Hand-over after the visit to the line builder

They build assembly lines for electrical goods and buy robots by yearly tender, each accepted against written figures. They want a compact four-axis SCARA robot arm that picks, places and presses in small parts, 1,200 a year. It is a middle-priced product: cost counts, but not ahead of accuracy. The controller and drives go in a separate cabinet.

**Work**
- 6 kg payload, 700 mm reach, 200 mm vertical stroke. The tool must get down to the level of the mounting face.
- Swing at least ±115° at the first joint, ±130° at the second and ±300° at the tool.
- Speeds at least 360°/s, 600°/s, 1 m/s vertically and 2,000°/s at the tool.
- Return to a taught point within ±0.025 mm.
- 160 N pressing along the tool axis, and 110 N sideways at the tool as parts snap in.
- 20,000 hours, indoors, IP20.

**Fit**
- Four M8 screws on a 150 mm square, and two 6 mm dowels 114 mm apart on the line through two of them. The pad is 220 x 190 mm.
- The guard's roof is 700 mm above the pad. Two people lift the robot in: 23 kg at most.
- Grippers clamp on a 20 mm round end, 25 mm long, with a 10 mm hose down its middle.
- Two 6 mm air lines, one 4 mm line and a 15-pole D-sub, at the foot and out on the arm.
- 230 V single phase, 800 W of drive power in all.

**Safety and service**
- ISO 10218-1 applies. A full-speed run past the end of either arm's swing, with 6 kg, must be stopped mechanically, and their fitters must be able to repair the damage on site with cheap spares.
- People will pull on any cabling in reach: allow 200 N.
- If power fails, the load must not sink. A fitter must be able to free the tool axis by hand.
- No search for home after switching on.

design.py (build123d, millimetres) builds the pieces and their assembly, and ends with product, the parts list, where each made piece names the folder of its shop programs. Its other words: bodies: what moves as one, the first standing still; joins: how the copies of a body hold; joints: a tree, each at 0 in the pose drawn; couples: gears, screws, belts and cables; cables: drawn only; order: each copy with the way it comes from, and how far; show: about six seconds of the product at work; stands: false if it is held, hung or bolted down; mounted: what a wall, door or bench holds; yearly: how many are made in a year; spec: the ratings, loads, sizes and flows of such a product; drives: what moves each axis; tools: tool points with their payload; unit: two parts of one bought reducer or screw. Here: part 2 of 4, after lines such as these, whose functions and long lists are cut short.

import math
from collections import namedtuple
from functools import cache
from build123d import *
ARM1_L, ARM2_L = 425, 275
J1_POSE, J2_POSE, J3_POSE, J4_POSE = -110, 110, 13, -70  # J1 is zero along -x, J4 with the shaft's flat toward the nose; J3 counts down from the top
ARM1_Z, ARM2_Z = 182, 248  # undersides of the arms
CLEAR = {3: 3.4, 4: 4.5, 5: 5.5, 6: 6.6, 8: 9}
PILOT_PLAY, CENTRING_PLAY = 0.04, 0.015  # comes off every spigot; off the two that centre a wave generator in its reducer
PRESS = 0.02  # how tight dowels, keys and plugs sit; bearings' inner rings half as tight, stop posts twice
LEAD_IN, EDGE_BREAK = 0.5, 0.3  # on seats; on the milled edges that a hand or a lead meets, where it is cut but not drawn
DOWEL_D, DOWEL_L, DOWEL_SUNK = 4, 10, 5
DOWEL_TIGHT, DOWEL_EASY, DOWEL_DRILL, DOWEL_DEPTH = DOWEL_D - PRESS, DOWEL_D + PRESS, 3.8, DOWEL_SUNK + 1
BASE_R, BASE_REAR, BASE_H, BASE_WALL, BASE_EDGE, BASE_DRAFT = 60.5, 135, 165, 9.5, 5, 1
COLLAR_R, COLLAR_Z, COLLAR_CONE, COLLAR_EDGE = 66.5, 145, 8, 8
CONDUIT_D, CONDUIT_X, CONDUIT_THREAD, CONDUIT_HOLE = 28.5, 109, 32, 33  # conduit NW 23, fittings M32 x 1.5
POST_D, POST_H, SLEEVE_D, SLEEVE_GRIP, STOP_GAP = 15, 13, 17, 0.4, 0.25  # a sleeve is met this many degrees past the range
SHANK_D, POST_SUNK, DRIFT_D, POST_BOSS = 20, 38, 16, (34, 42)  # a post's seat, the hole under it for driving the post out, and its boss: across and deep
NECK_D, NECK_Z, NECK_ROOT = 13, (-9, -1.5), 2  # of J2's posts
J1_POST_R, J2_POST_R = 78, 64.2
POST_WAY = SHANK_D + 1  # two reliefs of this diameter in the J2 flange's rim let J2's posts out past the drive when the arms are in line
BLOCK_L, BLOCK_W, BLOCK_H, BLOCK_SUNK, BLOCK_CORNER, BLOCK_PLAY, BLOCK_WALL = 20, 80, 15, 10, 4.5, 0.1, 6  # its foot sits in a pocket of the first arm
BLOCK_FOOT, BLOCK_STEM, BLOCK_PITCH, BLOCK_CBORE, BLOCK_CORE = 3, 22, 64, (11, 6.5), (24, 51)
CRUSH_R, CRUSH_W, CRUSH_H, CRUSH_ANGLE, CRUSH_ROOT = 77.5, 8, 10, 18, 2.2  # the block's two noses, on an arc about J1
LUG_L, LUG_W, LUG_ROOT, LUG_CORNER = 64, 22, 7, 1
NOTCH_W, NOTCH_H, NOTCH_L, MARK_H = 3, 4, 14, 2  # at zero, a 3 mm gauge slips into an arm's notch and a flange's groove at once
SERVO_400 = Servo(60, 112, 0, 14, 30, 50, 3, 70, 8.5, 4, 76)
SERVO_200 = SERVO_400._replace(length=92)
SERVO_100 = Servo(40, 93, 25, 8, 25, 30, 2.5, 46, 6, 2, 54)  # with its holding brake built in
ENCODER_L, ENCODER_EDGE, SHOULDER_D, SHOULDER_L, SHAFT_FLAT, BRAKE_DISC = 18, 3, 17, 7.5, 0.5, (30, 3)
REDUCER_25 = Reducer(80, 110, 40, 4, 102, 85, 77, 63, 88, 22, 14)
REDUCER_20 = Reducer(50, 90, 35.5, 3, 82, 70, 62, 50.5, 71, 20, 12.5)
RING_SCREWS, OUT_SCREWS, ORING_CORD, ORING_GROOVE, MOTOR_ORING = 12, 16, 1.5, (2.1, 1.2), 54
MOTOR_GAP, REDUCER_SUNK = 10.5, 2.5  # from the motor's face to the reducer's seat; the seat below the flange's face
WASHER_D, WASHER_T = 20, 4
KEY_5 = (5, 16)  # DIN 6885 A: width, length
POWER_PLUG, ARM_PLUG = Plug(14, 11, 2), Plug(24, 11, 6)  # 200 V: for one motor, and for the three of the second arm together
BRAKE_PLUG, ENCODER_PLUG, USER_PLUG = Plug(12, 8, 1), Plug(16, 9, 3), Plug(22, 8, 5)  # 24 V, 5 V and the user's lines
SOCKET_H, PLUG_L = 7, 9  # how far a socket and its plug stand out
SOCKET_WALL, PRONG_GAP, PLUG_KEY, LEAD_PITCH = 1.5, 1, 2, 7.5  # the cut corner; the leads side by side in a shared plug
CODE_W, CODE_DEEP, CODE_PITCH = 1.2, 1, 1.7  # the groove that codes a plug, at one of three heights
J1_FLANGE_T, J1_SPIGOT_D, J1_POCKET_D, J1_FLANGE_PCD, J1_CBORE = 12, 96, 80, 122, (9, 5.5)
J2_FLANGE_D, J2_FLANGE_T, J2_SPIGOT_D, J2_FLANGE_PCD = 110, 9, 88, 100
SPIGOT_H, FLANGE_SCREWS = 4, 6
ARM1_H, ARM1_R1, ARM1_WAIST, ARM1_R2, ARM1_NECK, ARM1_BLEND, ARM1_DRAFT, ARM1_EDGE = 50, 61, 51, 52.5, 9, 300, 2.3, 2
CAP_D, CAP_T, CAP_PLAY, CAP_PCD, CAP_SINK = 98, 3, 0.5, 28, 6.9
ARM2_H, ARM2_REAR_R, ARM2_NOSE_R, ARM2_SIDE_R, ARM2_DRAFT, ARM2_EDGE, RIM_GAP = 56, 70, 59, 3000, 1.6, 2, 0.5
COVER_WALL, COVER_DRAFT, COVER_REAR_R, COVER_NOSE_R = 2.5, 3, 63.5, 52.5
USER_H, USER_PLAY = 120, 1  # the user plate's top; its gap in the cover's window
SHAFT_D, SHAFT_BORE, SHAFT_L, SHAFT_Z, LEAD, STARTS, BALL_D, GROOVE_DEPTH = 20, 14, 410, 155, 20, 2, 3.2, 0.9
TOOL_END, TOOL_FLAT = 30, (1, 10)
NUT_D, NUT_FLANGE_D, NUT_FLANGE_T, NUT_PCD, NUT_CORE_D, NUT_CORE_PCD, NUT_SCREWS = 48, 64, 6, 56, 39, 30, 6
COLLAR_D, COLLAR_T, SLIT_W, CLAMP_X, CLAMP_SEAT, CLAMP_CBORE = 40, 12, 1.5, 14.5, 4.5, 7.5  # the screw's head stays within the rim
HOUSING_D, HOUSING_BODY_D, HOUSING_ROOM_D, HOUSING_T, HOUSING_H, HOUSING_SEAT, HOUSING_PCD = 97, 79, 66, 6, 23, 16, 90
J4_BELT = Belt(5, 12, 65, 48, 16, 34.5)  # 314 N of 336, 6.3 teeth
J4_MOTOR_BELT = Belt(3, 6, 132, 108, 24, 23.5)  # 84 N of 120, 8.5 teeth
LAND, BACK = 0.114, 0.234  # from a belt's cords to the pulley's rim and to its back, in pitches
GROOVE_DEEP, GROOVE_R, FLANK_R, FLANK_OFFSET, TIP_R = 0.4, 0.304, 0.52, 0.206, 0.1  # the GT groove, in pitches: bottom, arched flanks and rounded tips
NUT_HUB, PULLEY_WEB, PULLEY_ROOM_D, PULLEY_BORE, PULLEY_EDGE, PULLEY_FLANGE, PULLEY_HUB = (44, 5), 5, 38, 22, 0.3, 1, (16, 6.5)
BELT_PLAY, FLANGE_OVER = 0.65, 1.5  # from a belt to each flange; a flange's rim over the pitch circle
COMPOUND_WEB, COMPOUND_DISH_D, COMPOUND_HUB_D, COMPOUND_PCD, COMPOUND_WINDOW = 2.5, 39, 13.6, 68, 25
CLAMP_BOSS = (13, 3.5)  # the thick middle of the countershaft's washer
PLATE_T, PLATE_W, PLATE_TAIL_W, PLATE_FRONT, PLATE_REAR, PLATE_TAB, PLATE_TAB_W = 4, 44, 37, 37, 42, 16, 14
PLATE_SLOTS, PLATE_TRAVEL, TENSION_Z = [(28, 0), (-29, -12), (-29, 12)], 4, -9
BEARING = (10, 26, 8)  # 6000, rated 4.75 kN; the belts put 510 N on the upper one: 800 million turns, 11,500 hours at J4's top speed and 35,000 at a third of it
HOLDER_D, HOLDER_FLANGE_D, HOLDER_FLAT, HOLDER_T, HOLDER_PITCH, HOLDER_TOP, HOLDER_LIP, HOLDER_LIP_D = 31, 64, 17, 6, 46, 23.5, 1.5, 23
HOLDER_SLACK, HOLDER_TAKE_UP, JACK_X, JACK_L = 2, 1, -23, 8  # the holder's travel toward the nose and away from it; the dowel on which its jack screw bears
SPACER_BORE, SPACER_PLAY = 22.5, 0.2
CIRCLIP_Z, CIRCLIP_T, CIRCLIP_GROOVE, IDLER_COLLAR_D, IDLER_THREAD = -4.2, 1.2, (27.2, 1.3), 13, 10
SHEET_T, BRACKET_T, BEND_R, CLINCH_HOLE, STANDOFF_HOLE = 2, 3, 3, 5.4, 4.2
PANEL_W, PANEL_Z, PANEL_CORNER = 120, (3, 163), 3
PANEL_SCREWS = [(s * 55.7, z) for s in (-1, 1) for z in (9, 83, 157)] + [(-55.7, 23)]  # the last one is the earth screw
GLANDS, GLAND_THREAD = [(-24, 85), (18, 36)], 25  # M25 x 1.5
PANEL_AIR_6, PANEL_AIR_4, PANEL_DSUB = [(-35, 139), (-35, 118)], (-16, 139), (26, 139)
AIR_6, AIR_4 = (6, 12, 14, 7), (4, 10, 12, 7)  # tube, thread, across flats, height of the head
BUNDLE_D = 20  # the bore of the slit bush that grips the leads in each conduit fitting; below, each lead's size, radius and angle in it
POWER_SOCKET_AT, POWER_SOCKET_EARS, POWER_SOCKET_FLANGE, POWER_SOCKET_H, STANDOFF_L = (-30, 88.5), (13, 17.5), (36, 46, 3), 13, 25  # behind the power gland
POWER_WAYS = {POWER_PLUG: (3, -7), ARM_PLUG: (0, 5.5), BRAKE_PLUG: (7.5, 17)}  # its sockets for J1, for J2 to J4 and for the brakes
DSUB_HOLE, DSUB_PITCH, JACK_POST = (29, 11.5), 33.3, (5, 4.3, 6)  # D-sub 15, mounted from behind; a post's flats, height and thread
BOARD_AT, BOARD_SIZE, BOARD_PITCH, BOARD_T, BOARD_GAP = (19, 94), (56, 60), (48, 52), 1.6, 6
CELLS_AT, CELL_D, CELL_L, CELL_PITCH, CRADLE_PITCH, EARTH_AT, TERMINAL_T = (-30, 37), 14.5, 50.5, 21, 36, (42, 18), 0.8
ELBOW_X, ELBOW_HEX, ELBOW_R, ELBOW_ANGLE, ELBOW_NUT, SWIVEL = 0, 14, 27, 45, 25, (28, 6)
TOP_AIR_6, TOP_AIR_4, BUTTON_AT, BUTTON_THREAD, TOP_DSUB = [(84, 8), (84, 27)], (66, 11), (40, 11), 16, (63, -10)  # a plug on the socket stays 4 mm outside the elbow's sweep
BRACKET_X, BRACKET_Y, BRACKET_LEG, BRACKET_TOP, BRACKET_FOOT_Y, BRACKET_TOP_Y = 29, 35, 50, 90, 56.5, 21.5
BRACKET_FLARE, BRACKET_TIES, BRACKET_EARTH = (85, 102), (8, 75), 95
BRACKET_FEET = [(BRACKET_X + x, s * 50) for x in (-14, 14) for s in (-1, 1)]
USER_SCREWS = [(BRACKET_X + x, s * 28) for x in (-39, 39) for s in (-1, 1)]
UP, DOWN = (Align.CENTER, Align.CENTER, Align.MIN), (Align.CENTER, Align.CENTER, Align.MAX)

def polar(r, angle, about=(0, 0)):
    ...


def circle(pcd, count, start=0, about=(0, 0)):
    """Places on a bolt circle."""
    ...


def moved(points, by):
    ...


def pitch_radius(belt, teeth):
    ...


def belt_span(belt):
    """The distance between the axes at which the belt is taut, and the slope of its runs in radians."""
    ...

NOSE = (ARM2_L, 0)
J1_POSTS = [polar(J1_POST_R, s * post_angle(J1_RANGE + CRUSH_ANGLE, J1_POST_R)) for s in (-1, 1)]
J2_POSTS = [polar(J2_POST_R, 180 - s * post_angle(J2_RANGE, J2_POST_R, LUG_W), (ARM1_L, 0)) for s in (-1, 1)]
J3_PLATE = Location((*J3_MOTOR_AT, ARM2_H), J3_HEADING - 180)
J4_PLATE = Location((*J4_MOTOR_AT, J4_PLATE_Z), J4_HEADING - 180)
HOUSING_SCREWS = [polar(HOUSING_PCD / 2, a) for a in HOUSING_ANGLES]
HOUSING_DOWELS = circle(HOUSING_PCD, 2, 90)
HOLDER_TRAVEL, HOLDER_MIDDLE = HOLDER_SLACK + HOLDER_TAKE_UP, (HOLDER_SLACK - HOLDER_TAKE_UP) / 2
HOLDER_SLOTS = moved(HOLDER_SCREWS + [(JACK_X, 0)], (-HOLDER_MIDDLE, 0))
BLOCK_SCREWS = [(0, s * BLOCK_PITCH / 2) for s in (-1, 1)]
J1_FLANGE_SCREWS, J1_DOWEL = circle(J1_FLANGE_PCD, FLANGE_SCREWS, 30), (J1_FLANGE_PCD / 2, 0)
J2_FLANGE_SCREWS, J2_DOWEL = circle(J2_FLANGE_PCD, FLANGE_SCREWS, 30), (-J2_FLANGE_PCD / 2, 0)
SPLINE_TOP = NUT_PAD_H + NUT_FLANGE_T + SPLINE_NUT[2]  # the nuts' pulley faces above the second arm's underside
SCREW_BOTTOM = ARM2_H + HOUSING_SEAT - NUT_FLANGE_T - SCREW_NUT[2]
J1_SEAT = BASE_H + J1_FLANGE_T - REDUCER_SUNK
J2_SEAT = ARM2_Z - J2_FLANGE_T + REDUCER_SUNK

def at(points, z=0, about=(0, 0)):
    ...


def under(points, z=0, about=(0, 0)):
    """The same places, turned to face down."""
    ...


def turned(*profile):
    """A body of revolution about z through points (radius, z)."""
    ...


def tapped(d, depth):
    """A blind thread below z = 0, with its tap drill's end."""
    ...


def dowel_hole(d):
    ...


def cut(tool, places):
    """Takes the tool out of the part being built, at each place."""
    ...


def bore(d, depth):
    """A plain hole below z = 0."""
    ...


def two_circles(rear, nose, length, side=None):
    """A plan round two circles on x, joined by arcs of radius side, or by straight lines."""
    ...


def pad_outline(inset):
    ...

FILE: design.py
def housing_profile():
    flange, body, room, hole = HOUSING_D / 2, HOUSING_BODY_D / 2, HOUSING_ROOM_D / 2, NUT_D / 2
    return [(room + LEAD_IN, 0), (flange, 0), (flange, HOUSING_T), (body, HOUSING_T), (body, HOUSING_H - 1), (body - 1, HOUSING_H), (hole, HOUSING_H),
            (hole, HOUSING_SEAT + LEAD_IN), (hole + LEAD_IN, HOUSING_SEAT), (room, HOUSING_SEAT), (room, LEAD_IN)]


def make_nut_housing():
    """Carries the screw nut above both pulleys."""
    with BuildPart() as housing:
        add(turned(*housing_profile()))
        cut(bore(CLEAR[4], HOUSING_T), under(HOUSING_SCREWS))
        cut(bore(DOWEL_EASY, HOUSING_T), under(HOUSING_DOWELS))
        cut(bore(4, HOUSING_H - HOUSING_SEAT), at(circle(NUT_PCD, NUT_SCREWS, 30), HOUSING_H))
    return housing.part


# ======== J1 and J2 drives

def flange_profile(r, t, spigot, pocket=None):
    """A motor flange: z = 0 lies on the casting, the motor hangs below, the reducer sits above. The motor's pilot runs through, so that it is bored with the reducer's seat."""
    gear = REDUCER_25 if pocket else REDUCER_20
    face, pilot, fit = t - REDUCER_SUNK - MOTOR_GAP, SERVO_400.pilot_d / 2, (spigot - PILOT_PLAY) / 2
    below = [(pocket / 2, face), (pocket / 2, -SPIGOT_H)] if pocket else []
    return [(pilot, face + LEAD_IN), (pilot + LEAD_IN, face), *below,
            (fit - LEAD_IN, -SPIGOT_H), (fit, LEAD_IN - SPIGOT_H), (fit, 0), (r - LEAD_IN, 0), (r, LEAD_IN), (r, t - LEAD_IN), (r - LEAD_IN, t),
            (gear.od / 2 + LEAD_IN, t), (gear.od / 2, t - LEAD_IN), (gear.od / 2, t - REDUCER_SUNK), (pilot, t - REDUCER_SUNK)]


J1_FLANGE_PROFILE = flange_profile(COLLAR_R, J1_FLANGE_T, J1_SPIGOT_D, J1_POCKET_D)
J2_FLANGE_PROFILE = flange_profile(LUG_L + 2, J2_FLANGE_T, J2_SPIGOT_D)
J1_MOTOR_FACE = J1_FLANGE_T - REDUCER_SUNK - MOTOR_GAP
J1_MARK_X, J2_MARK_X = [gear.od / 2 + NOTCH_W + 0.5 for gear in (REDUCER_25, REDUCER_20)]  # where each flange's zero mark ends
MOTOR_THREAD = 6.6  # the motor's tapped holes end short of the grease room


def motor_holes(servo):
    return circle(servo.pcd, servo.holes, 45)


def ring_holes(gear):
    return circle(gear.pcd, RING_SCREWS, 15)


def cut_zero_mark(end, top):
    """A groove in a flange's face, from x = end out through its rim."""
    with BuildSketch(Plane.XY.offset(top), mode=Mode.PRIVATE) as mark:
        SlotCenterPoint((end + NOTCH_L, 0), (end, 0), NOTCH_W)
    extrude(mark.sketch, amount=-MARK_H, mode=Mode.SUBTRACT)


def make_j1_flange():
    with BuildPart() as flange:
        add(turned(*J1_FLANGE_PROFILE))
        cut(bore(CLEAR[5], J1_FLANGE_T), under(J1_FLANGE_SCREWS))
        cut(bore(*J1_CBORE), at(J1_FLANGE_SCREWS, J1_FLANGE_T))
        cut(bore(REDUCER_25.screw, MOTOR_GAP), under(ring_holes(REDUCER_25)))
        cut(tapped(4, MOTOR_THREAD), under(motor_holes(SERVO_400), J1_MOTOR_FACE))
        cut(oring_groove(MOTOR_ORING), under([(0, 0)], J1_MOTOR_FACE))
        cut(dowel_hole(DOWEL_EASY), under([J1_DOWEL]))
        cut_zero_mark(J1_MARK_X, J1_FLANGE_T)
    return flange.part


def j2_flange_outline():
    """The ring with its stop lug."""
    with BuildSketch() as outline:
        Circle(J2_FLANGE_D / 2)
        Rectangle(LUG_L, LUG_W, align=(Align.MIN, Align.CENTER))
        fillet(outline.vertices().group_by(Axis.X)[-1], LUG_CORNER)
        fillet([v for v in outline.vertices() if 0 < v.X < J2_FLANGE_D / 2], LUG_ROOT)
    return outline.sketch


def make_j2_flange():
    with BuildPart() as flange:
        add(turned(*J2_FLANGE_PROFILE))
        with BuildSketch(Plane.XY.offset(-SPIGOT_H)):
            add(j2_flange_outline())
        extrude(amount=SPIGOT_H + J2_FLANGE_T, mode=Mode.INTERSECT)
        cut(bore(5, J2_FLANGE_T), under(J2_FLANGE_SCREWS))
        cut(bore(REDUCER_20.screw, MOTOR_GAP), under(ring_holes(REDUCER_20), -SPIGOT_H))
        cut(tapped(4, MOTOR_THREAD), under(motor_holes(SERVO_200), -SPIGOT_H))
        cut(oring_groove(MOTOR_ORING), under([(0, 0)], -SPIGOT_H))
        cut(dowel_hole(DOWEL_TIGHT), under([J2_DOWEL]))
        cut(bore(POST_WAY, J2_FLANGE_T), under(moved(J2_POSTS, (-ARM1_L, 0))))
        cut_zero_mark(J2_MARK_X, J2_FLANGE_T)
    return flange.part


def oring_sizes(gear):
    """The bores of the O-rings at the flexspline and at the circular spline."""
    return gear.hat_d + 2, math.floor(gear.cup_d) + 3


def oring_groove(d):
    r, (width, depth) = (d + ORING_CORD) / 2, ORING_GROOVE
    return turned((r - width / 2, 0), (r + width / 2, 0), (r + width / 2, -depth), (r - width / 2, -depth))


def make_flexspline(gear):
    """The silk hat: brim, diaphragm and thin cup; its teeth aren't drawn."""
    cup, brim, r = gear.cup_d / 2, gear.hat_d / 2, (gear.od - CENTRING_PLAY) / 2
    with BuildPart() as hat:
        add(turned((brim, 0), (r - 0.3, 0), (r, 0.3), (r, 4), (brim, 4), (brim, 3), (cup + 1, 3), (cup, 4), (cup, gear.height - 1), (cup - 0.7, gear.height - 1), (cup - 0.7, 3.7), (cup + 0.7, 2.3), (brim, 2.3)))
        cut(bore(CLEAR[gear.screw], 4), under(ring_holes(gear)))
        cut(oring_groove(oring_sizes(gear)[0]), under([(0, 0)]))
    return hat.part


def make_outer_ring(gear):
    """The crossed roller bearing's outer ring."""
    r, mid = gear.hat_d / 2, gear.ring_h / 2 + 2
    with BuildPart() as ring:
        add(turned((r, 4), (gear.od / 2, 4), (gear.od / 2, gear.ring_h), (r, gear.ring_h), (r, mid + 3), (r + 3, mid), (r, mid - 3)))
        cut(bore(CLEAR[gear.screw], gear.ring_h), under(ring_holes(gear)))
    return ring.part


def make_inner_ring(gear):
    """The crossed roller bearing's inner ring with its row of rollers."""
    r, mid, top = gear.hat_d / 2 - 0.05, gear.ring_h / 2 + 2, gear.height - gear.spline_h
    with BuildPart() as ring:
        add(turned((gear.cup_d / 2 + 1.5, 5), (r, 5), (r, mid - 3), (r + 3, mid), (r, mid + 3), (r, top), (gear.cup_d / 2 + 1.5, top)))
        cut(bore(gear.screw, 10), at(circle(gear.out_pcd, OUT_SCREWS), top))
    return ring.part


def make_circular_spline(gear):
    r, inner, low = (gear.out_d - PILOT_PLAY) / 2, gear.cup_d / 2 + 0.05, gear.height - gear.spline_h
    with BuildPart() as spline:
        add(turned((inner, low), (r, low), (r, gear.height - LEAD_IN), (r - LEAD_IN, gear.height), (inner, gear.height)))
        cut(bore(CLEAR[gear.screw], gear.spline_h), at(circle(gear.out_pcd, OUT_SCREWS), gear.height))
        cut(oring_groove(oring_sizes(gear)[1]), [Pos(0, 0, gear.height)])
    return spline.part


WASHER_Z = SERVO_400.shaft_l - MOTOR_GAP + 0.5  # the washer clamps the hub, clear of the shaft's end


def make_wave_generator(gear):
    """Hub, cam and thin ball bearing as one."""
    r, hole, low, top, room = gear.cup_d / 2 - 0.75, SERVO_400.shaft_d / 2, SHOULDER_L - MOTOR_GAP, gear.height - 2, WASHER_D / 2 + 0.5
    with BuildPart() as generator:
        add(turned((hole + 0.3, low), (12, low), (12, WASHER_Z - 4), (14, WASHER_Z - 2), (14, top - 9), (r, top - 9), (r, top), (r - 1.5, top), (r - 1.5, top - 2), (r - 6, top - 2), (r - 6, top),
                   (room, top), (room, WASHER_Z), (hole, WASHER_Z), (hole, low + 0.3)))
        with Locations((0, 0, low)):
            Box(hole + 2.3, KEY_5[0], WASHER_Z - low, align=(Align.MIN, Align.CENTER, Align.MIN), mode=Mode.SUBTRACT)
    return generator.part


def washer_profile():
    r, hole = WASHER_D / 2, CLEAR[4] / 2
    return [(hole, 0), (r, 0), (r, WASHER_T - LEAD_IN), (r - LEAD_IN, WASHER_T), (hole, WASHER_T)]


def make_end_washer():
    """Clamps a wave generator against the shoulder of its motor's shaft."""
    with BuildPart() as washer:
        add(turned(*washer_profile()))
    return washer.part


def post_profile(head_z=0, stock=0):
    """A shank that is pressed to the floor of its seat, and a head from z = 0, the casting's face; between head_z and the head, a rim for the sleeve."""
    r, head, rim = SHANK_D / 2 + PRESS + stock, POST_D / 2, SLEEVE_D / 2
    step = [(r, head_z - LEAD_IN), (r - LEAD_IN, head_z)] + [(rim, head_z), (rim, 0)] * (head_z < 0)
    return [(0, -POST_SUNK), (r - LEAD_IN - stock, -POST_SUNK), (r, 1.5 + 3 * stock - POST_SUNK), *step, (head + LEAD_IN, 0), (head, LEAD_IN), (head, POST_H - 1), (head - 1, POST_H), (0, POST_H)]


def make_stop_post():
    """J1's post, tempered to 34 HRC: the anvil for the stop block."""
    with BuildPart() as post:
        add(turned(*post_profile()))
    return post.part


def make_j2_stop_post():
    """The same post with a neck under the casting's face, where it bends in a crash."""
    low, high = NECK_Z
    with BuildPart() as post:
        add(turned(*post_profile(low)))
        with BuildSketch(Plane.XZ):
            with Locations((NECK_D / 2, low)):
                RectangleRounded(SHANK_D, high - low, NECK_ROOT, align=(Align.MIN, Align.MIN))
        revolve(axis=Axis.Z, mode=Mode.SUBTRACT)
    return post.part


def make_post_sleeve():
    """Urethane tube, 95 Shore A, stretched over a post."""
    with BuildPart() as sleeve:
        Cylinder(SLEEVE_D / 2, POST_H, align=UP)
        Hole((POST_D - SLEEVE_GRIP) / 2)
    return sleeve.part


def block_stem():
    """The plan of the stop block's stem, with a nose toward each post."""
    j1, far = (-J1_POST_R, 0), 2 * J1_POST_R
    with BuildSketch() as plan:
        with Locations(j1):
            Circle(CRUSH_R + CRUSH_W / 2)
            Circle(CRUSH_R - CRUSH_W / 2, mode=Mode.SUBTRACT)
        Polygon(j1, polar(far, -CRUSH_ANGLE, j1), polar(far, CRUSH_ANGLE, j1), align=None, mode=Mode.INTERSECT)
        Rectangle(BLOCK_L, BLOCK_STEM)
        fillet([v for v in plan.vertices() if abs(v.X) < BLOCK_L / 2 - 1 and abs(v.Y) < BLOCK_STEM / 2 + 1], CRUSH_ROOT)
    return plan.sketch


def make_stop_block():
    """Hangs under the first arm, whose underside is z = 0, and meets the base's posts. A slit frees each nose from the foot."""
    with BuildPart() as block:
        with BuildSketch(Plane.XY.offset(-BLOCK_SUNK)):
            RectangleRounded(BLOCK_L, BLOCK_W, BLOCK_CORNER)
        extrude(amount=BLOCK_SUNK + BLOCK_FOOT)
        chamfer(block.edges().group_by(Axis.Z)[0], LEAD_IN)
        extrude(Pos(0, 0, BLOCK_FOOT) * block_stem(), amount=BLOCK_H - BLOCK_FOOT)
        with Locations(*[(0, s * (BLOCK_STEM + BLOCK_W) / 2, BLOCK_FOOT) for s in (-1, 1)]):
            Box(BLOCK_L, BLOCK_W, BLOCK_H - CRUSH_H - BLOCK_FOOT, align=UP, mode=Mode.SUBTRACT)
        cut(bore(CLEAR[6], BLOCK_SUNK + BLOCK_FOOT) + bore(*BLOCK_CBORE), at(BLOCK_SCREWS, BLOCK_FOOT))
    return block.part


# ======== Servo motors: the flange's face lies on z = 0, the shaft points down, the sockets along x

def case_top(servo):
    return servo.length - ENCODER_L - servo.brake


def socket_levels(servo):
    """Where the power, the encoder and the brake socket sit."""
    return case_top(servo) - 10, servo.length - ENCODER_L / 2 - 1, case_top(servo) + servo.brake / 2


def journal_r(servo):
    return SHOULDER_D / 2 if servo.holes == 4 else servo.shaft_d / 2


def servo_section(servo):
    """The square body, its corners cleared for the screws."""
    with BuildSketch() as section:
        Rectangle(servo.frame, servo.frame)
        for x, y in circle(servo.pcd, 4, 45):
            SlotCenterPoint((1.2 * x, 1.2 * y), (x, y), 8, mode=Mode.SUBTRACT)
    return section.sketch


def plug_nose(plug, tight=0):
    """A plug's nose along -x: a row of prongs, keyed by one cut corner."""
    y, z = plug.wide / 2 - SOCKET_WALL, (plug.high + tight) / 2 - SOCKET_WALL
    pitch = (2 * y + PRONG_GAP) / plug.prongs
    with BuildPart() as nose:
        with BuildSketch(Plane.YZ):
            with GridLocations(pitch, 0, plug.prongs, 1):
                Rectangle(pitch - PRONG_GAP, 2 * z)
            Polygon((y, z - PLUG_KEY), (y, z), (y - PLUG_KEY, z), align=None, mode=Mode.SUBTRACT)
            if plug.code:  # a groove in the plug's side, and so a rib in its socket
                with Locations((-y, (plug.code - 3) * CODE_PITCH)):
                    Rectangle(2 * CODE_DEEP, CODE_W, mode=Mode.SUBTRACT)
        extrude(amount=1 - SOCKET_H)
    return nose.part


def add_socket(servo, z, plug):
    mouth = Pos(servo.frame / 2 + SOCKET_H, 0, z)
    add(mouth * Box(SOCKET_H, plug.wide, plug.high, align=(Align.MAX, Align.CENTER, Align.CENTER), mode=Mode.PRIVATE))
    cut(plug_nose(plug), [mouth])


def make_servo_case(servo, code=0):
    top, room = case_top(servo), servo.frame / 2 - 3
    with BuildPart() as case:
        Box(servo.frame, servo.frame, servo.ear, align=UP)
        Cylinder(servo.corner / 2, servo.ear, align=UP, mode=Mode.INTERSECT)
        cut(bore(CLEAR[4], servo.ear), under(motor_holes(servo)))
        extrude(Pos(0, 0, servo.ear) * servo_section(servo), amount=top - servo.ear)
        r = (servo.pilot_d - CENTRING_PLAY) / 2
        add(turned((0, 0), (r, 0), (r, LEAD_IN - servo.pilot_h), (r - LEAD_IN, -servo.pilot_h), (0, -servo.pilot_h)))
        cut(bore(2 * room, top - 20), [Pos(0, 0, top - 10)])
        cut(bore(2 * journal_r(servo) + 0.06, servo.length), [Pos(0, 0, top)])
        add_socket(servo, socket_levels(servo)[0], POWER_PLUG._replace(code=code))
    return case.part


def make_servo_stator(servo):
    top, r = case_top(servo) - 10, servo.frame / 2 - 3
    gap = 0.55 * r + 0.5
    with BuildPart() as stator:  # laminations, with the windings' ends
        add(turned((gap, 17), (gap + 1, 17), (gap + 1, 11), (r - 2, 11), (r - 2, 17), (r, 17), (r, top - 7), (r - 2, top - 7), (r - 2, top - 1), (gap + 1, top - 1), (gap + 1, top - 7), (gap, top - 7)))
    return stator.part


def make_servo_rotor(servo):
    top, end, r, neck, magnets = case_top(servo), servo.length - ENCODER_L, servo.shaft_d / 2, journal_r(servo), 0.55 * (servo.frame / 2 - 3)
    shoulder = [(r, -SHOULDER_L), (neck, -SHOULDER_L)] if neck > r else []
    with BuildPart() as rotor:
        add(turned((0, -servo.shaft_l), (r - LEAD_IN, -servo.shaft_l), (r, LEAD_IN - servo.shaft_l), *shoulder, (neck, 10.05), (neck + 2, 10.05), (neck + 2, 17), (magnets, 17), (magnets, top - 17),
                   (neck + 2, top - 17), (neck + 2, top - 10.05), (neck, top - 10.05), (neck, end + 4), (magnets, end + 4), (magnets, end + 5), (0, end + 5)))  # the code disc is on its end
        if shoulder:
            cut(make_key(KEY_5[0] - PRESS, KEY_5[1]), [motor_key(servo)])
            cut(bore(4, 12), under([(0, 0)], -servo.shaft_l))
        else:
            with Locations((r, 0, -servo.pilot_h - 1)):
                Box(2 * SHAFT_FLAT, 2 * r, servo.shaft_l, align=DOWN, mode=Mode.SUBTRACT)
    return rotor.part


def make_encoder(servo, code=0):
    low = servo.length - ENCODER_L
    with BuildPart() as encoder:
        extrude(Pos(0, 0, low) * servo_section(servo), amount=ENCODER_L)
        with BuildSketch(Plane.XY.offset(servo.length - ENCODER_EDGE), mode=Mode.PRIVATE) as rim:
            Rectangle(servo.frame, servo.frame)
        add([Box(servo.frame, servo.frame, servo.length - ENCODER_EDGE, align=UP, mode=Mode.PRIVATE) + extrude(rim.sketch, amount=ENCODER_EDGE, taper=45, mode=Mode.PRIVATE)], mode=Mode.INTERSECT)
        cut(bore(servo.frame - 8, 7), under([(0, 0)], low))
        add_socket(servo, socket_levels(servo)[1], ENCODER_PLUG._replace(code=code))
    return encoder.part


def make_brake_body(servo):
    """Between the motor and its encoder: plate, armature, springs and coil as one."""
    low, (d, t) = case_top(servo), BRAKE_DISC
    with BuildPart() as brake:
        extrude(Pos(0, 0, low) * servo_section(servo), amount=servo.brake)
        cut(bore(2 * journal_r(servo) + 1, servo.brake), under([(0, 0)], low))
        cut(bore(d + 1, t + 0.2), under([(0, 0)], low + t - 0.1))
        add_socket(servo, socket_levels(servo)[2], BRAKE_PLUG)
    return brake.part


def make_brake_disc(servo):
    with BuildPart() as disc:
        with Locations((0, 0, case_top(servo) + BRAKE_DISC[1])):
            Cylinder(BRAKE_DISC[0] / 2, BRAKE_DISC[1], align=UP)
            Hole(journal_r(servo))
    return disc.part


def make_plug(kind):
    with BuildPart() as plug:
        Box(PLUG_L, kind.wide, kind.high, align=(Align.MIN, Align.CENTER, Align.CENTER))
        chamfer(plug.faces().sort_by(Axis.X)[-1].edges(), 1.5)
        add(plug_nose(kind, PRESS))
    return plug.part


def motor_key(servo):
    return Pos(servo.shaft_d / 2 - 3, 0, -(servo.shaft_l + SHOULDER_L) / 2)


# ======== Belt drives

def pulley_radius(belt, teeth):
    return pitch_radius(belt, teeth) - LAND * belt.pitch


def groove_arcs(belt, teeth):
    """One side of a pulley's groove on x, as a point for each tangent arc's end: the rim, the tip's arc, the flank's, the bottom's middle."""
    rim, (deep, bottom, flank, offset, tip) = pulley_radius(belt, teeth), [size * belt.pitch for size in (GROOVE_DEEP, GROOVE_R, FLANK_R, FLANK_OFFSET, TIP_R)]
    low = Vector(rim - deep + bottom, 0)  # the three arcs' centres
    side = low + Vector(math.sqrt((flank - bottom) ** 2 - offset ** 2), -offset)
    apart = math.acos((side.length ** 2 + (rim - tip) ** 2 - (flank + tip) ** 2) / (2 * side.length * (rim - tip)))
    top = Vector(polar(rim - tip, math.degrees(math.atan2(side.Y, side.X) + apart)))
    return [(p.X, p.Y) for p in (top.normalized() * rim, side + (top - side).normalized() * flank, side + (low - side).normalized() * flank, Vector(rim - deep, 0))]


def toothed(belt, teeth):
    (x0, y0), (x1, y1), (x2, y2), bottom = groove_arcs(belt, teeth)
    with BuildSketch() as groove:
        with BuildLine():
            ThreePointArc((x2, y2), bottom, (x2, -y2))
            for s in (-1, 1):
                RadiusArc((x0, s * y0), (x1, s * y1), s * TIP_R * belt.pitch)
                RadiusArc((x1, s * y1), (x2, s * y2), -s * FLANK_R * belt.pitch)
            Polyline((x0, y0), (x0 + 1, y0), (x0 + 1, -y0), (x0, -y0))
        make_face()
    with BuildSketch() as wheel:
        Circle(pulley_radius(belt, teeth))
        with PolarLocations(0, teeth):
            add(groove.sketch, mode=Mode.SUBTRACT)
    return wheel.sketch


def nut_pulley_sizes(belt):
    """The lengths of the hub and of the teeth, and how deep the nut's core sits in the pulley."""
    face, end = belt.width + 1, SPLINE_TOP if belt == J4_BELT else SCREW_BOTTOM
    outward = belt.z - end if belt == J4_BELT else end - belt.z
    return NUT_HUB[1], face, NUT_HUB[1] + face / 2 - outward


def nut_pulley_profile(belt):
    (hub, face, deep), edge = nut_pulley_sizes(belt), PULLEY_EDGE
    r, pilot, room, hole = pulley_radius(belt, belt.large), NUT_CORE_D / 2, PULLEY_ROOM_D / 2, PULLEY_BORE / 2
    return [(pilot + LEAD_IN, 0), (NUT_HUB[0] / 2, 0), (NUT_HUB[0] / 2, hub), (r - edge, hub), (r, hub + edge), (r, hub + face - edge), (r - edge, hub + face), (room, hub + face),
            (room, deep + PULLEY_WEB), (hole, deep + PULLEY_WEB), (hole, deep), (pilot, deep), (pilot, LEAD_IN)]


def make_nut_pulley(belt):
    hub, face, deep = nut_pulley_sizes(belt)
    with BuildPart() as pulley:
        with BuildSketch():
            add(toothed(belt, belt.large))
        extrude(amount=hub + face)
        add(turned(*nut_pulley_profile(belt)), mode=Mode.INTERSECT)
        cut(bore(CLEAR[4], PULLEY_WEB), under(circle(NUT_CORE_PCD, NUT_SCREWS), deep))
    return pulley.part


def flanged_half(belt):
    """Half the length of a small pulley over its flanges."""
    return belt.width / 2 + BELT_PLAY + PULLEY_FLANGE


def flange_radius(belt):
    return pitch_radius(belt, belt.small) + FLANGE_OVER


def make_motor_pulley(belt):
    """A stock pulley with flanges, a hub and two set screws, its belt on z = 0."""
    half = flanged_half(belt)
    with BuildPart() as pulley:
        with BuildSketch():
            add(toothed(belt, belt.small))
        extrude(amount=half - PULLEY_FLANGE, both=True)
        with Locations((0, 0, -half), (0, 0, half - PULLEY_FLANGE)):
            Cylinder(flange_radius(belt), PULLEY_FLANGE, align=UP)
        with Locations((0, 0, half)):
            Cylinder(PULLEY_HUB[0] / 2, PULLEY_HUB[1], align=UP)
        cut(bore(3, 8), [place * Pos(0, 0, 1) for place in set_screws(belt)])
        Hole(SERVO_100.shaft_d / 2)
    return pulley.part


def set_screws(belt):
    """In a motor pulley's hub: the first bears on the shaft's flat."""
    return [Rot(0, 0, a) * Pos(SERVO_100.shaft_d / 2 - flat + 4, 0, flanged_half(belt) + PULLEY_HUB[1] / 2) * Rot(0, 90, 0) for a, flat in ((0, SHAFT_FLAT), (90, 0))]


PINION_Z, IDLER_TOP = [J4_BELT.z + s * (J4_BELT.width / 2 + BELT_PLAY) for s in (-1, 1)]  # the compound pulley's small teeth, above the second arm's underside
WHEEL_Z, WHEEL_TOP = [J4_MOTOR_BELT.z + s * (J4_MOTOR_BELT.width + 1) / 2 for s in (-1, 1)]  # and its large ones


def compound_profile():
    hole, hub, seat_z, web, edge = BEARING[0] / 2, COMPOUND_HUB_D / 2, HOLDER_TOP - HOLDER_LIP, WHEEL_TOP - COMPOUND_WEB, PULLEY_EDGE
    wheel, land, pinion = pulley_radius(J4_MOTOR_BELT, J4_MOTOR_BELT.large), flange_radius(J4_BELT), pulley_radius(J4_BELT, J4_BELT.small)
    return [(hole + edge, seat_z), (hub, seat_z), (hub, web), (COMPOUND_DISH_D / 2, web), (COMPOUND_DISH_D / 2, WHEEL_Z),
            (wheel - edge, WHEEL_Z), (wheel, WHEEL_Z + edge), (wheel, WHEEL_TOP - edge), (wheel - edge, WHEEL_TOP), (land + PINION_Z - WHEEL_TOP, WHEEL_TOP), (land, PINION_Z),
            (pinion, PINION_Z), (pinion, IDLER_TOP), (hole, IDLER_TOP), (hole, seat_z + edge)]


def make_compound_pulley():
    """Both of the countershaft's pulleys in one piece, so that no hub carries J4's torque. It is dished over the upper bearing; a land under the small teeth guides their belt."""
    wheel = toothed(J4_MOTOR_BELT, J4_MOTOR_BELT.large)
    with BuildPart() as pulley:
        extrude(Pos(0, 0, WHEEL_Z) * wheel, amount=PINION_Z - WHEEL_Z)
        extrude(Pos(0, 0, PINION_Z) * toothed(J4_BELT, J4_BELT.small), amount=IDLER_TOP - PINION_Z)
        add(turned(*compound_profile()), mode=Mode.INTERSECT)
        cut(bore(COMPOUND_WINDOW, WHEEL_TOP - WHEEL_Z), at(circle(COMPOUND_PCD, 4, 45), WHEEL_TOP))
        cut(bore(CLEAR[5], WHEEL_TOP - WHEEL_Z), at(circle(COMPOUND_PCD, 4), WHEEL_TOP))  # it is held by these while its teeth are cut and its screw is tightened
    return pulley.part


def countershaft_washer_profile():
    hole, rim, boss, high = CLEAR[4] / 2, flange_radius(J4_BELT), CLAMP_BOSS[0] / 2, CLAMP_BOSS[1]
    return [(hole, 0), (rim - 1.5, 0), (rim, 0.3), (rim, PULLEY_FLANGE + 0.2), (boss, PULLEY_FLANGE + 0.2), (boss, high - LEAD_IN), (boss - LEAD_IN, high), (hole, high)]

def make_countershaft_washer():
    """Its thick middle takes the end screw's full preload and clamps the pulley on the bearing's inner ring; its rim is the belt's upper flange."""
    with BuildPart() as washer:
        add(turned(*countershaft_washer_profile()))
    return washer.part


def belt_mesh(belt, groove):
    """With a groove of the large pulley at that angle: how far along the belt its first tooth lies, and the angle of a groove of the small one."""
    span, slope = belt_span(belt)
    first = (math.pi / 2 - slope - math.radians(groove)) * pitch_radius(belt, belt.large) % belt.pitch
    return first, math.degrees(math.pi / 2 - slope - (first - span * math.cos(slope)) % belt.pitch / pitch_radius(belt, belt.small))


def make_belt(belt, groove):
    """Round the large pulley at the origin and the small one on x."""
    (span, slope), r1, r2 = belt_span(belt), pitch_radius(belt, belt.large), pitch_radius(belt, belt.small)
    run, wrap, first = span * math.cos(slope), r2 * (math.pi - 2 * slope), belt_mesh(belt, groove)[0]

    def along(s, out):
        s %= belt.teeth * belt.pitch
        if s < run:
            return (r1 + out) * math.sin(slope) + s * math.cos(slope), (r1 + out) * math.cos(slope) - s * math.sin(slope)
        if s < run + wrap:
            return polar(r2 + out, math.degrees(math.pi / 2 - slope - (s - run) / r2), (span, 0))
        if s < 2 * run + wrap:
            x, y = along(2 * run + wrap - s - 1e-9, out)
            return x, -y
        return polar(r1 + out, math.degrees(slope - math.pi / 2 - (s - 2 * run - wrap) / r1))

    tooth = [(-0.32, 0), (-0.26, 0.22), (-0.12, 0.36), (0.12, 0.36), (0.26, 0.22), (0.32, 0)]
    with BuildPart() as loop:
        with BuildSketch():
            add(two_circles(r1 + BACK * belt.pitch, r2 + BACK * belt.pitch, span))
            Polygon(*[along(first + (k + u) * belt.pitch, (0.006 - LAND - depth) * belt.pitch) for k in range(belt.teeth) for u, depth in tooth][::-1], align=None, mode=Mode.SUBTRACT)
        extrude(amount=belt.width / 2, both=True)
    return loop.part


LOWER_BEARING_Z, UPPER_BEARING_Z = CIRCLIP_Z + CIRCLIP_T + 0.05, HOLDER_TOP - HOLDER_LIP - BEARING[2]
SPACER_Z = LOWER_BEARING_Z + BEARING[2]
JOURNAL_D, PULLEY_SEAT_D, JOURNAL_TOP = BEARING[0] + PRESS / 2, BEARING[0] - PILOT_PLAY / 2, UPPER_BEARING_Z + BEARING[2] - LEAD_IN  # m5 for the inner rings, a slip fit for the pulley
HOLDER_BORE = BEARING[1] + PRESS / 2  # H7: the outer rings slide in, and float between the lip and the circlip
JACK = Pos(JACK_X - DOWEL_D / 2 - JACK_L, 0, -HOLDER_T / 2) * Rot(0, -90, 0)  # the jack screw in the holder


def countershaft_profile(stock=0):
    fit, slip, collar, low, top = JOURNAL_D / 2 + stock, PULLEY_SEAT_D / 2 + stock, IDLER_COLLAR_D / 2, LOWER_BEARING_Z, IDLER_TOP - 0.5
    return [(0, low), (fit - LEAD_IN - stock, low), (fit, low + LEAD_IN + stock), (fit, SPACER_Z), (collar, SPACER_Z), (collar, UPPER_BEARING_Z), (fit, UPPER_BEARING_Z),
            (fit, JOURNAL_TOP), (slip, JOURNAL_TOP + LEAD_IN / 2), (slip, top - LEAD_IN - stock), (slip - LEAD_IN - stock, top), (0, top)]


def make_countershaft():
    with BuildPart() as shaft:
        add(turned(*countershaft_profile()))
        cut(tapped(4, IDLER_THREAD), [Pos(0, 0, IDLER_TOP - 0.5)])
    return shaft.part


def spacer_profile():
    r, hole, high = (BEARING[1] - SPACER_PLAY) / 2, SPACER_BORE / 2, UPPER_BEARING_Z - SPACER_Z - 0.05
    return [(hole, 0), (r, 0), (r, high), (hole, high)]


def make_bearing_spacer():
    """Between the outer rings, so that both are pushed home without loading their balls."""
    with BuildPart() as spacer:
        add(turned(*spacer_profile()))
    return spacer.part


def holder_profile():
    r, flange, hole, (groove, width), lip = HOLDER_D / 2, HOLDER_FLANGE_D / 2, HOLDER_BORE / 2, CIRCLIP_GROOVE, HOLDER_TOP - HOLDER_LIP
    return [(hole + LEAD_IN, -HOLDER_T), (flange - LEAD_IN, -HOLDER_T), (flange, LEAD_IN - HOLDER_T), (flange, 0), (r, 0), (r, HOLDER_TOP - LEAD_IN), (r - LEAD_IN, HOLDER_TOP), (HOLDER_LIP_D / 2, HOLDER_TOP),
            (HOLDER_LIP_D / 2, lip), (hole, lip), (hole, CIRCLIP_Z + width), (groove / 2, CIRCLIP_Z + width), (groove / 2, CIRCLIP_Z), (hole, CIRCLIP_Z), (hole, LEAD_IN - HOLDER_T)]


def make_holder():
    """The countershaft's bearing holder. Its flange lies under the second arm; a screw in it bears on a dowel and draws the J4 belt tight."""
    with BuildPart() as holder:
        add(turned(*holder_profile()))
        split(bisect_by=Plane.YZ.offset(HOLDER_FLAT), keep=Keep.BOTTOM)
        with BuildSketch():
            with Locations(*HOLDER_SLOTS):
                SlotCenterToCenter(HOLDER_TRAVEL, CLEAR[4])
        extrude(amount=-HOLDER_T, mode=Mode.SUBTRACT)
        cut(bore(3, JACK_L), [JACK])
    return holder.part


def plate_face(end, pilot):
    """A motor plate lying flat, with its tab running to x = end."""
    tail, wide = PLATE_T - PLATE_REAR + 1, SERVO_100.frame / 2 + 2
    half = [(PLATE_FRONT, 9), (wide, PLATE_W / 2), (-wide, PLATE_W / 2), (tail, PLATE_TAIL_W / 2), (tail, PLATE_TAB_W / 2), (end, PLATE_TAB_W / 2)]
    with BuildSketch() as face:
        Polygon(*half, *[(x, -y) for x, y in half[::-1]], align=None)
        Circle(pilot / 2, mode=Mode.SUBTRACT)
        with Locations(*PLATE_SLOTS):
            SlotCenterToCenter(PLATE_TRAVEL, CLEAR[4], mode=Mode.SUBTRACT)
    return face.sketch


TENSIONER = Pos(-PLATE_REAR - PLATE_T, 0, TENSION_Z) * Rot(0, -90, 0)  # on the tab's outer face


def make_motor_plate():
    """Slides on its bosses; a screw in the tab draws the belt tight."""
    bend = PLATE_T - PLATE_REAR
    with BuildPart() as plate:
        extrude(plate_face(bend, SERVO_100.pilot_d), amount=PLATE_T)
        with BuildSketch(Plane.XZ):
            Polygon((bend, 0), (bend, PLATE_T), (-PLATE_REAR - PLATE_T, PLATE_T), (-PLATE_REAR - PLATE_T, -PLATE_TAB), (-PLATE_REAR, -PLATE_TAB), (-PLATE_REAR, 0), align=None)
            with Locations((bend, -PLATE_T)):
                Rectangle(2 * PLATE_T, 2 * PLATE_T, align=(Align.MAX, Align.MIN), mode=Mode.SUBTRACT)
            with BuildSketch(mode=Mode.PRIVATE) as knee:
                Circle(2 * PLATE_T)
                Circle(PLATE_T, mode=Mode.SUBTRACT)
                Rectangle(2 * PLATE_T, 2 * PLATE_T, align=(Align.MAX, Align.MIN), mode=Mode.INTERSECT)
            add(Pos(bend, -PLATE_T) * knee.sketch)
        extrude(amount=PLATE_TAB_W / 2, both=True)
        cut(bore(4, PLATE_T), under(motor_holes(SERVO_100)) + [TENSIONER])
    return plate.part


# ======== Panels and brackets

BOARD_HOLES = [(sx * BOARD_PITCH[0] / 2, sy * BOARD_PITCH[1] / 2) for sx in (-1, 1) for sy in (-1, 1)]
CRADLE_HOLES = [(0, s * CRADLE_PITCH / 2) for s in (-1, 1)]
DSUB_HOLES = [(s * DSUB_PITCH / 2, 0) for s in (-1, 1)]
SOCKET_HOLES = [(-s * POWER_SOCKET_EARS[0], s * POWER_SOCKET_EARS[1]) for s in (-1, 1)]
PANEL_STANDOFFS = moved(BOARD_HOLES, BOARD_AT) + moved(CRADLE_HOLES, CELLS_AT) + moved([(-x, y) for x, y in SOCKET_HOLES], POWER_SOCKET_AT)


def pierce(holes, dsub):
    """Cuts round holes (diameter, places) and a D-sub's window from the sketch being built."""
    for d, places in holes:
        with Locations(*places):
            Circle(d / 2, mode=Mode.SUBTRACT)
    with Locations(dsub):
        RectangleRounded(*DSUB_HOLE, 2, mode=Mode.SUBTRACT)
        SlotCenterToCenter(DSUB_PITCH, 3.2, mode=Mode.SUBTRACT)


def rear_panel_flat():
    with BuildSketch() as flat:
        with Locations((0, sum(PANEL_Z) / 2)):
            RectangleRounded(PANEL_W, PANEL_Z[1] - PANEL_Z[0], PANEL_CORNER)
        pierce([(CLEAR[4], PANEL_SCREWS), (GLAND_THREAD + 0.5, GLANDS), (AIR_6[1] + 0.3, PANEL_AIR_6), (AIR_4[1] + 0.3, [PANEL_AIR_4]), (STANDOFF_HOLE, PANEL_STANDOFFS), (4, [EARTH_AT])], PANEL_DSUB)
    return flat.sketch


def make_rear_panel():
    with BuildPart() as panel:
        extrude(rear_panel_flat(), amount=SHEET_T)
    return panel.part


def user_plate_flat():
    with BuildSketch() as flat:
        add(pad_outline(COVER_WALL + USER_PLAY))
        pierce([(CLEAR[4], USER_SCREWS), (CONDUIT_HOLE, [(ELBOW_X, 0)]), (AIR_6[1] + 0.3, TOP_AIR_6), (AIR_4[1] + 0.3, [TOP_AIR_4]), (BUTTON_THREAD + 0.3, [BUTTON_AT])], TOP_DSUB)
    return flat.sketch


def make_user_plate():
    with BuildPart() as plate:
        extrude(user_plate_flat(), amount=SHEET_T)
    return plate.part


BRACKET_H = USER_H - SHEET_T
BRACKET_FOOT_HOLES = [(x - BRACKET_X, y) for x, y in BRACKET_FEET if y > 0]
BRACKET_TOP_HOLES = [(x - BRACKET_X, y) for x, y in USER_SCREWS if y > 0]


def bracket_face(low, high):
    """The bracket seen square to its leg, from low to high, with slots for cable ties and the earth stud's hole."""
    half = [(BRACKET_LEG / 2, low), (BRACKET_LEG / 2, BRACKET_FLARE[0]), (BRACKET_TOP / 2, BRACKET_FLARE[1]), (BRACKET_TOP / 2, high)]
    with BuildSketch() as face:
        Polygon(*half, *[(-x, z) for x, z in half[::-1]], align=None)
        with Locations(*[(s * BRACKET_TIES[0], BRACKET_TIES[1]) for s in (-1, 1)]):
            SlotOverall(9, 3, rotation=90, mode=Mode.SUBTRACT)
        with Locations((0, BRACKET_EARTH)):
            Circle(2, mode=Mode.SUBTRACT)
    return face.sketch


def make_bracket():
    """One of two Z brackets that carry the user plate and lead the conduit's pull into the casting."""
    inner, outer = BRACKET_Y, BRACKET_Y + BRACKET_T
    with BuildPart() as bracket:
        with BuildSketch(Plane.YZ) as side:
            Polygon((inner, 0), (BRACKET_FOOT_Y, 0), (BRACKET_FOOT_Y, BRACKET_T), (outer, BRACKET_T), (outer, BRACKET_H), (BRACKET_TOP_Y, BRACKET_H), (BRACKET_TOP_Y, BRACKET_H - BRACKET_T), (inner, BRACKET_H - BRACKET_T), align=None)
            for corners, r in ((((inner, 0), (outer, BRACKET_H)), BEND_R + BRACKET_T), (((outer, BRACKET_T), (inner, BRACKET_H - BRACKET_T)), BEND_R)):
                fillet([v for v in side.vertices() if (round(v.X, 3), round(v.Y, 3)) in corners], r)
        extrude(amount=BRACKET_TOP / 2, both=True)
        with BuildSketch(Plane.XZ):
            add(bracket_face(0, BRACKET_H))
        extrude(amount=BRACKET_FOOT_Y, both=True, mode=Mode.INTERSECT)
        cut(bore(CLEAR[4], BRACKET_T), under(BRACKET_FOOT_HOLES))
        cut(bore(CLINCH_HOLE, BRACKET_T), at(BRACKET_TOP_HOLES, BRACKET_H))
    return bracket.part


def make_board():
    """Splits the encoder cable and feeds in the backup cells."""
    with BuildPart() as board:
        Box(*BOARD_SIZE, BOARD_T, align=UP)
        cut(bore(3.2, BOARD_T), under(BOARD_HOLES))
    return board.part


# ======== Fittings: z = 0 is the panel's outer face

def add_hexagon(flats, low, high):
    """Adds a hexagon with chamfered corners to the part being built."""
    with BuildPart(mode=Mode.PRIVATE) as hexagon:
        with BuildSketch(Plane.XY.offset(low)):
            RegularPolygon(flats / 2, 6, major_radius=False)
        extrude(amount=high - low)
        r, edge = 0.58 * flats, min(0.045 * flats, (high - low) / 3)
        add(turned((0, low), (flats / 2 - 0.1, low), (r, low + edge), (r, high - edge), (flats / 2 - 0.1, high), (0, high)), mode=Mode.INTERSECT)
    add(hexagon.part)


CONDUIT_WAY, FITTING_H = 24, 39  # the bore that the harness passes; the straight fitting's height


def conduit_cap(length):
    """The cap nut that grips the conduit, from z = 0."""
    r, grip = 23.2, CONDUIT_D / 2 + 0.1
    return turned((CONDUIT_WAY / 2, 0), (r - 2, 0), (r, 1.5), (r, length - 5), (r - 1.2, length - 2), (r - 4, length), (grip, length), (grip, 5), (CONDUIT_WAY / 2, 5))


def add_bush():
    """Adds the slit rubber bush that is laid round the leads and pushed into a fitting."""
    add(turned((BUNDLE_D / 2, 0), (CONDUIT_WAY / 2, 0), (CONDUIT_WAY / 2, -8), (BUNDLE_D / 2, -8)))


def make_conduit_fitting():
    with BuildPart() as fitting:
        add_hexagon(43, 0, 15)
        add(bore(CONDUIT_THREAD, 15))
        add(Pos(0, 0, 15) * conduit_cap(FITTING_H - 15))
        cut(bore(CONDUIT_WAY, 30), [Pos(0, 0, 15)])
        add_bush()
    return fitting.part


def along_elbow(angle):
    """A place on the elbow's bend, which leans toward -x; its z points along the bore."""
    return Pos(-ELBOW_R, 0, ELBOW_HEX) * Rot(0, -angle, 0) * Pos(ELBOW_R, 0, 0)


def make_elbow_stub():
    """The fixed part of the swivel."""
    with BuildPart() as stub:
        add_hexagon(38, 0, ELBOW_HEX)
        add(bore(CONDUIT_THREAD, 10))
        cut(bore(CONDUIT_WAY, 10 + ELBOW_HEX), [Pos(0, 0, ELBOW_HEX)])
        cut(bore(SWIVEL[0] + 0.2, SWIVEL[1] + 0.1), [Pos(0, 0, ELBOW_HEX)])
        add_bush()
    return stub.part


def make_conduit_elbow():
    with BuildPart() as elbow:
        with BuildSketch(Plane.XY.offset(ELBOW_HEX)):
            Circle(16)
            Circle(CONDUIT_WAY / 2, mode=Mode.SUBTRACT)
        revolve(axis=Axis((-ELBOW_R, 0, ELBOW_HEX), (0, -1, 0)), revolution_arc=ELBOW_ANGLE)
        with BuildSketch(Plane.XY.offset(ELBOW_HEX)):
            Circle(SWIVEL[0] / 2)
            Circle(CONDUIT_WAY / 2, mode=Mode.SUBTRACT)
        extrude(amount=-SWIVEL[1])
        add(along_elbow(ELBOW_ANGLE) * conduit_cap(ELBOW_NUT))
    return elbow.part


GLAND_L = 36


def make_gland(cable_d):
    """Its seal grips one cable."""
    with BuildPart() as gland:
        add(turned((0, -8), (GLAND_THREAD / 2, -8), (GLAND_THREAD / 2, 0), (14.5, 0), (14.5, 3), (GLAND_THREAD / 2, 3), (GLAND_THREAD / 2, 16), (14, 16), (14, 29), (13.2, 32.5), (11.5, 35), (9.5, GLAND_L), (0, GLAND_L)))
        add_hexagon(28, 3, 10)
        add_hexagon(28.2, 18, 29)
        cut(bore(17, 3), [Pos(0, 0, GLAND_L)])
        cut(bore(20.5, 30), under([(0, 0)], -8))
        Hole(cable_d / 2 + 0.05)
    return gland.part


UNION_L = 16


def make_air_union(tube, thread, flats, head):
    """A bulkhead union with a push-in socket at each end."""
    with BuildPart() as union:
        add_hexagon(flats, 0, head - 2.5)
        add(turned((0, -UNION_L), (thread / 2, -UNION_L), (thread / 2, 0), (tube / 2 + 1, 0), (tube / 2 + 1, head - 1.5), (thread / 2 - 0.5, head - 1.5), (thread / 2 - 0.5, head), (0, head)))
        Hole(tube / 2)
    return union.part


BUTTON_L, DSUB_L = 22, 12  # behind the panel


def mouth(x, y, z, way=1):
    """The mouth of a socket that opens along z, or with way = -1 against it."""
    return Pos(x, y, z) * Rot(0, 0, 90) * Rot(0, -90 * way, 0)


def make_button():
    with BuildPart() as button:
        add(turned((0, -BUTTON_L), (6.5, -BUTTON_L), (6.5, -14), (BUTTON_THREAD / 2, -14), (BUTTON_THREAD / 2, 0), (12, 0), (12, 5.5), (11, 6.5), (7.5, 6.5), (7, 10), (5, 12), (2.5, 13), (0, 13.2)))
        cut(plug_nose(BRAKE_PLUG), [mouth(0, 0, -BUTTON_L, -1)])
    return button.part


SOCKET_MOUTHS = {plug: mouth(x, y, POWER_SOCKET_H) for plug, (x, y) in POWER_WAYS.items()}


def make_power_socket():
    """The power cable's cores are crimped into its back, on z = 0; the robot's leads plug into its front."""
    with BuildPart() as socket:
        with BuildSketch():
            RectangleRounded(*POWER_SOCKET_FLANGE[:2], 3)
        extrude(amount=POWER_SOCKET_FLANGE[2])
        for plug, place in POWER_WAYS.items():
            with Locations(place):
                Box(plug.wide + 2, plug.high + 2, POWER_SOCKET_H, align=UP)
            cut(plug_nose(plug), [SOCKET_MOUTHS[plug]])
        cut(bore(CLEAR[3], POWER_SOCKET_FLANGE[2]), under(SOCKET_HOLES))
    return socket.part


def make_dsub():
    """A 15-way socket; its flange lies behind the panel, on z = 0, and the user lead plugs into its back."""
    with BuildPart() as socket:
        with BuildSketch():
            RectangleRounded(39, 12.5, 1.5)
            with Locations(*DSUB_HOLES):
                Circle(3 / 2, mode=Mode.SUBTRACT)
        extrude(amount=-4)
        with BuildSketch() as shell:
            Trapezoid(24.6, 7.8, 80)
            fillet(shell.vertices(), 2)
        extrude(amount=5.5)
        Box(26, 10.5, DSUB_L, align=DOWN)
        cut(plug_nose(USER_PLUG), [mouth(0, 0, -DSUB_L, -1)])
        cut(bore(1.1, 4), at([(2.77 * (k - 3.5), -1.4) for k in range(8)] + [(2.77 * (k - 3), 1.4) for k in range(7)], 5.5))
    return socket.part


CELL_PLACES = [Pos(s * CELL_PITCH / 2, -CELL_L / 2, 2 + CELL_D / 2) * Rot(-90, 0, 0) for s in (-1, 1)]


def make_cell_cradle():
    """A tray whose clips reach over the middle of each cell."""
    with BuildPart() as cradle:
        Box(CELL_PITCH + CELL_D + 3, CELL_L + 5, 2, align=UP)
        with Locations(*[(0, s * (CELL_L / 2 + 1.25)) for s in (-1, 1)]):
            Box(CELL_PITCH + CELL_D + 3, 2.5, 14, align=UP)
        with Locations(*[(s * CELL_PITCH / 2, 0) for s in (-1, 1)]):
            Box(CELL_D + 2, 14, 11.5, align=UP)
        cut(make_cell(), CELL_PLACES)
        cut(bore(CLEAR[3], 2), under(CRADLE_HOLES))
    return cradle.part


def make_cell():
    with BuildPart() as cell:
        Cylinder(CELL_D / 2, CELL_L, align=UP)
    return cell.part


# ======== Standard parts

def add_shank(d, length):
    add(turned((0, 0), (d / 2, 0), (d / 2, 0.12 * d - length), (0.38 * d, -length), (0, -length)))


def cut_socket(flats, top, depth):
    with BuildSketch(Plane.XY.offset(top), mode=Mode.PRIVATE) as socket:
        RegularPolygon(flats / 2, 6, major_radius=False)
    extrude(socket.sketch, amount=-depth, mode=Mode.SUBTRACT)


@cache
def make_cap_screw(d, length):  # ISO 4762
    r, flats = {3: (2.75, 2.5), 4: (3.5, 3), 5: (4.25, 4), 6: (5, 5)}[d]
    with BuildPart() as screw:
        add(turned((0, 0), (r, 0), (r, 0.9 * d), (0.9 * r, d), (0, d)))
        add_shank(d, length)
        cut_socket(flats, d, 0.55 * d)
    return screw.part


@cache
def make_button_screw(length):  # ISO 7380 M4
    d, r, flats = 4, 3.8, 2.5
    with BuildPart() as screw:
        add(turned((0, 0), (r, 0), (r, 0.08 * d), (0.9 * r, 0.22 * d), (0.42 * r, 0.55 * d), (0, 0.55 * d)))
        add_shank(d, length)
        cut_socket(flats, 0.55 * d, 0.33 * d)
    return screw.part


def make_countersunk_screw(length):  # ISO 10642 M3
    with BuildPart() as screw:
        add(turned((0, 0), (3.36, 0), (1.5, -1.86), (0, -1.86)))
        add_shank(3, length)
        cut_socket(2, 0, 1.3)
    return screw.part


def make_hex_screw(length):  # ISO 4017 M4
    with BuildPart() as screw:
        add_hexagon(7, 0, 2.8)
        add_shank(4, length)
    return screw.part


def make_set_screw(length):  # ISO 4026 M3
    with BuildPart() as screw:
        add_shank(3, length)
        cut_socket(1.5, 0, 1.5)
    return screw.part


@cache
def make_nut(d, flats, high):
    with BuildPart() as nut:
        add_hexagon(flats, 0, high)
        Hole(d / 2)
    return nut.part


@cache
def make_ring(inner, outer, high, edge=0):
    """A washer, a bearing's ring or a clinch standoff."""
    with BuildPart() as ring:
        Cylinder(outer / 2, high, align=UP)
        Hole(inner / 2)
        if edge:
            chamfer(ring.edges().filter_by(GeomType.CIRCLE), edge)
    return ring.part


def make_clinch_nut():
    with BuildPart() as nut:
        add(turned((2, -0.9), (CLINCH_HOLE / 2, -0.9), (CLINCH_HOLE / 2, 0), (3.95, 0), (3.95, 2), (2, 2)))
    return nut.part


def make_pin(d, length):
    """A dowel or a clinch stud."""
    with BuildPart() as pin:
        Cylinder(d / 2, length, align=UP)
        chamfer(pin.edges().filter_by(GeomType.CIRCLE), 0.4)
    return pin.part


def make_standoff(flats, high, shank, depth):
    """An M3 hexagon post, male below and female above."""
    with BuildPart() as standoff:
        add_hexagon(flats, 0, high)
        add_shank(3, shank)
        cut(bore(3, depth), [Pos(0, 0, high)])
    return standoff.part


@cache
def make_key(width, length):
    """Upright, its seat on x = 0."""
    with BuildPart() as key:
        with BuildSketch(Plane.YZ):
            SlotOverall(length, width, rotation=90)
        extrude(amount=width)
    return key.part


def make_oring(d):
    with BuildPart() as ring:
        Torus((d + ORING_CORD) / 2, ORING_CORD / 2)
    return ring.part


def make_circlip():  # DIN 472 26 x 1.2
    with BuildPart() as clip:
        add(make_ring(21.6, CIRCLIP_GROOVE[0], CIRCLIP_T))
        Box(CIRCLIP_GROOVE[0], 4, CIRCLIP_T, align=(Align.MIN, Align.CENTER, Align.MIN), mode=Mode.SUBTRACT)
    return clip.part


def make_ring_terminal():
    with BuildPart() as terminal:
        Cylinder(4, TERMINAL_T, align=UP)
        Box(9, 4, TERMINAL_T, align=(Align.MIN, Align.CENTER, Align.MIN))
        with Locations(Pos(12, 0, 2.2) * Rot(0, 90, 0)):
            Cylinder(2.1, 9)
        cut(bore(4.3, TERMINAL_T), under([(0, 0)]))
    return terminal.part


# ======== Where the pieces stand

FLIP = Rot(180, 0, 0)
ARM1 = Location((0, 0, ARM1_Z), 180 + J1_POSE)
ARM2 = Location((*polar(ARM1_L, 180 + J1_POSE), ARM2_Z), 180 + J1_POSE + J2_POSE)
DRIVE1, OUTPUT1 = Pos(0, 0, J1_SEAT), ARM1 * Pos(0, 0, J1_SEAT - ARM1_Z)
DRIVE2, OUTPUT2 = ARM2 * Pos(0, 0, J2_SEAT - ARM2_Z) * FLIP, ARM1 * Pos(ARM1_L, 0, J2_SEAT - ARM1_Z) * FLIP
MOTOR1, MOTOR2 = [drive * Pos(0, 0, -MOTOR_GAP) * FLIP for drive in (DRIVE1, DRIVE2)]
PLATE3, PLATE4 = ARM2 * J3_PLATE, ARM2 * J4_PLATE
MOTOR3, MOTOR4 = [plate * Pos(0, 0, PLATE_T) * Rot(0, 0, 180) for plate in (PLATE3, PLATE4)]
MOTORS = [(MOTOR1, SERVO_400), (MOTOR2, SERVO_200), (MOTOR3, SERVO_100), (MOTOR4, SERVO_100)]
CAPS = [ARM1 * Pos(0, 0, ARM1_H - CAP_T), ARM1 * Pos(ARM1_L, 0, CAP_T) * FLIP]
POSTS = at(J1_POSTS, BASE_H) + [ARM1 * place for place in at(J2_POSTS, ARM1_H)]
BLOCK = ARM1 * Pos(J1_POST_R, 0) * FLIP
SHAFT = ARM2 * Pos(*NOSE, SHAFT_Z - ARM2_Z)
COLLARS = [SHAFT * Pos(0, 0, z) for z in (TOOL_END, SHAFT_L - COLLAR_T)]
HOUSING = ARM2 * Pos(*NOSE, ARM2_H)
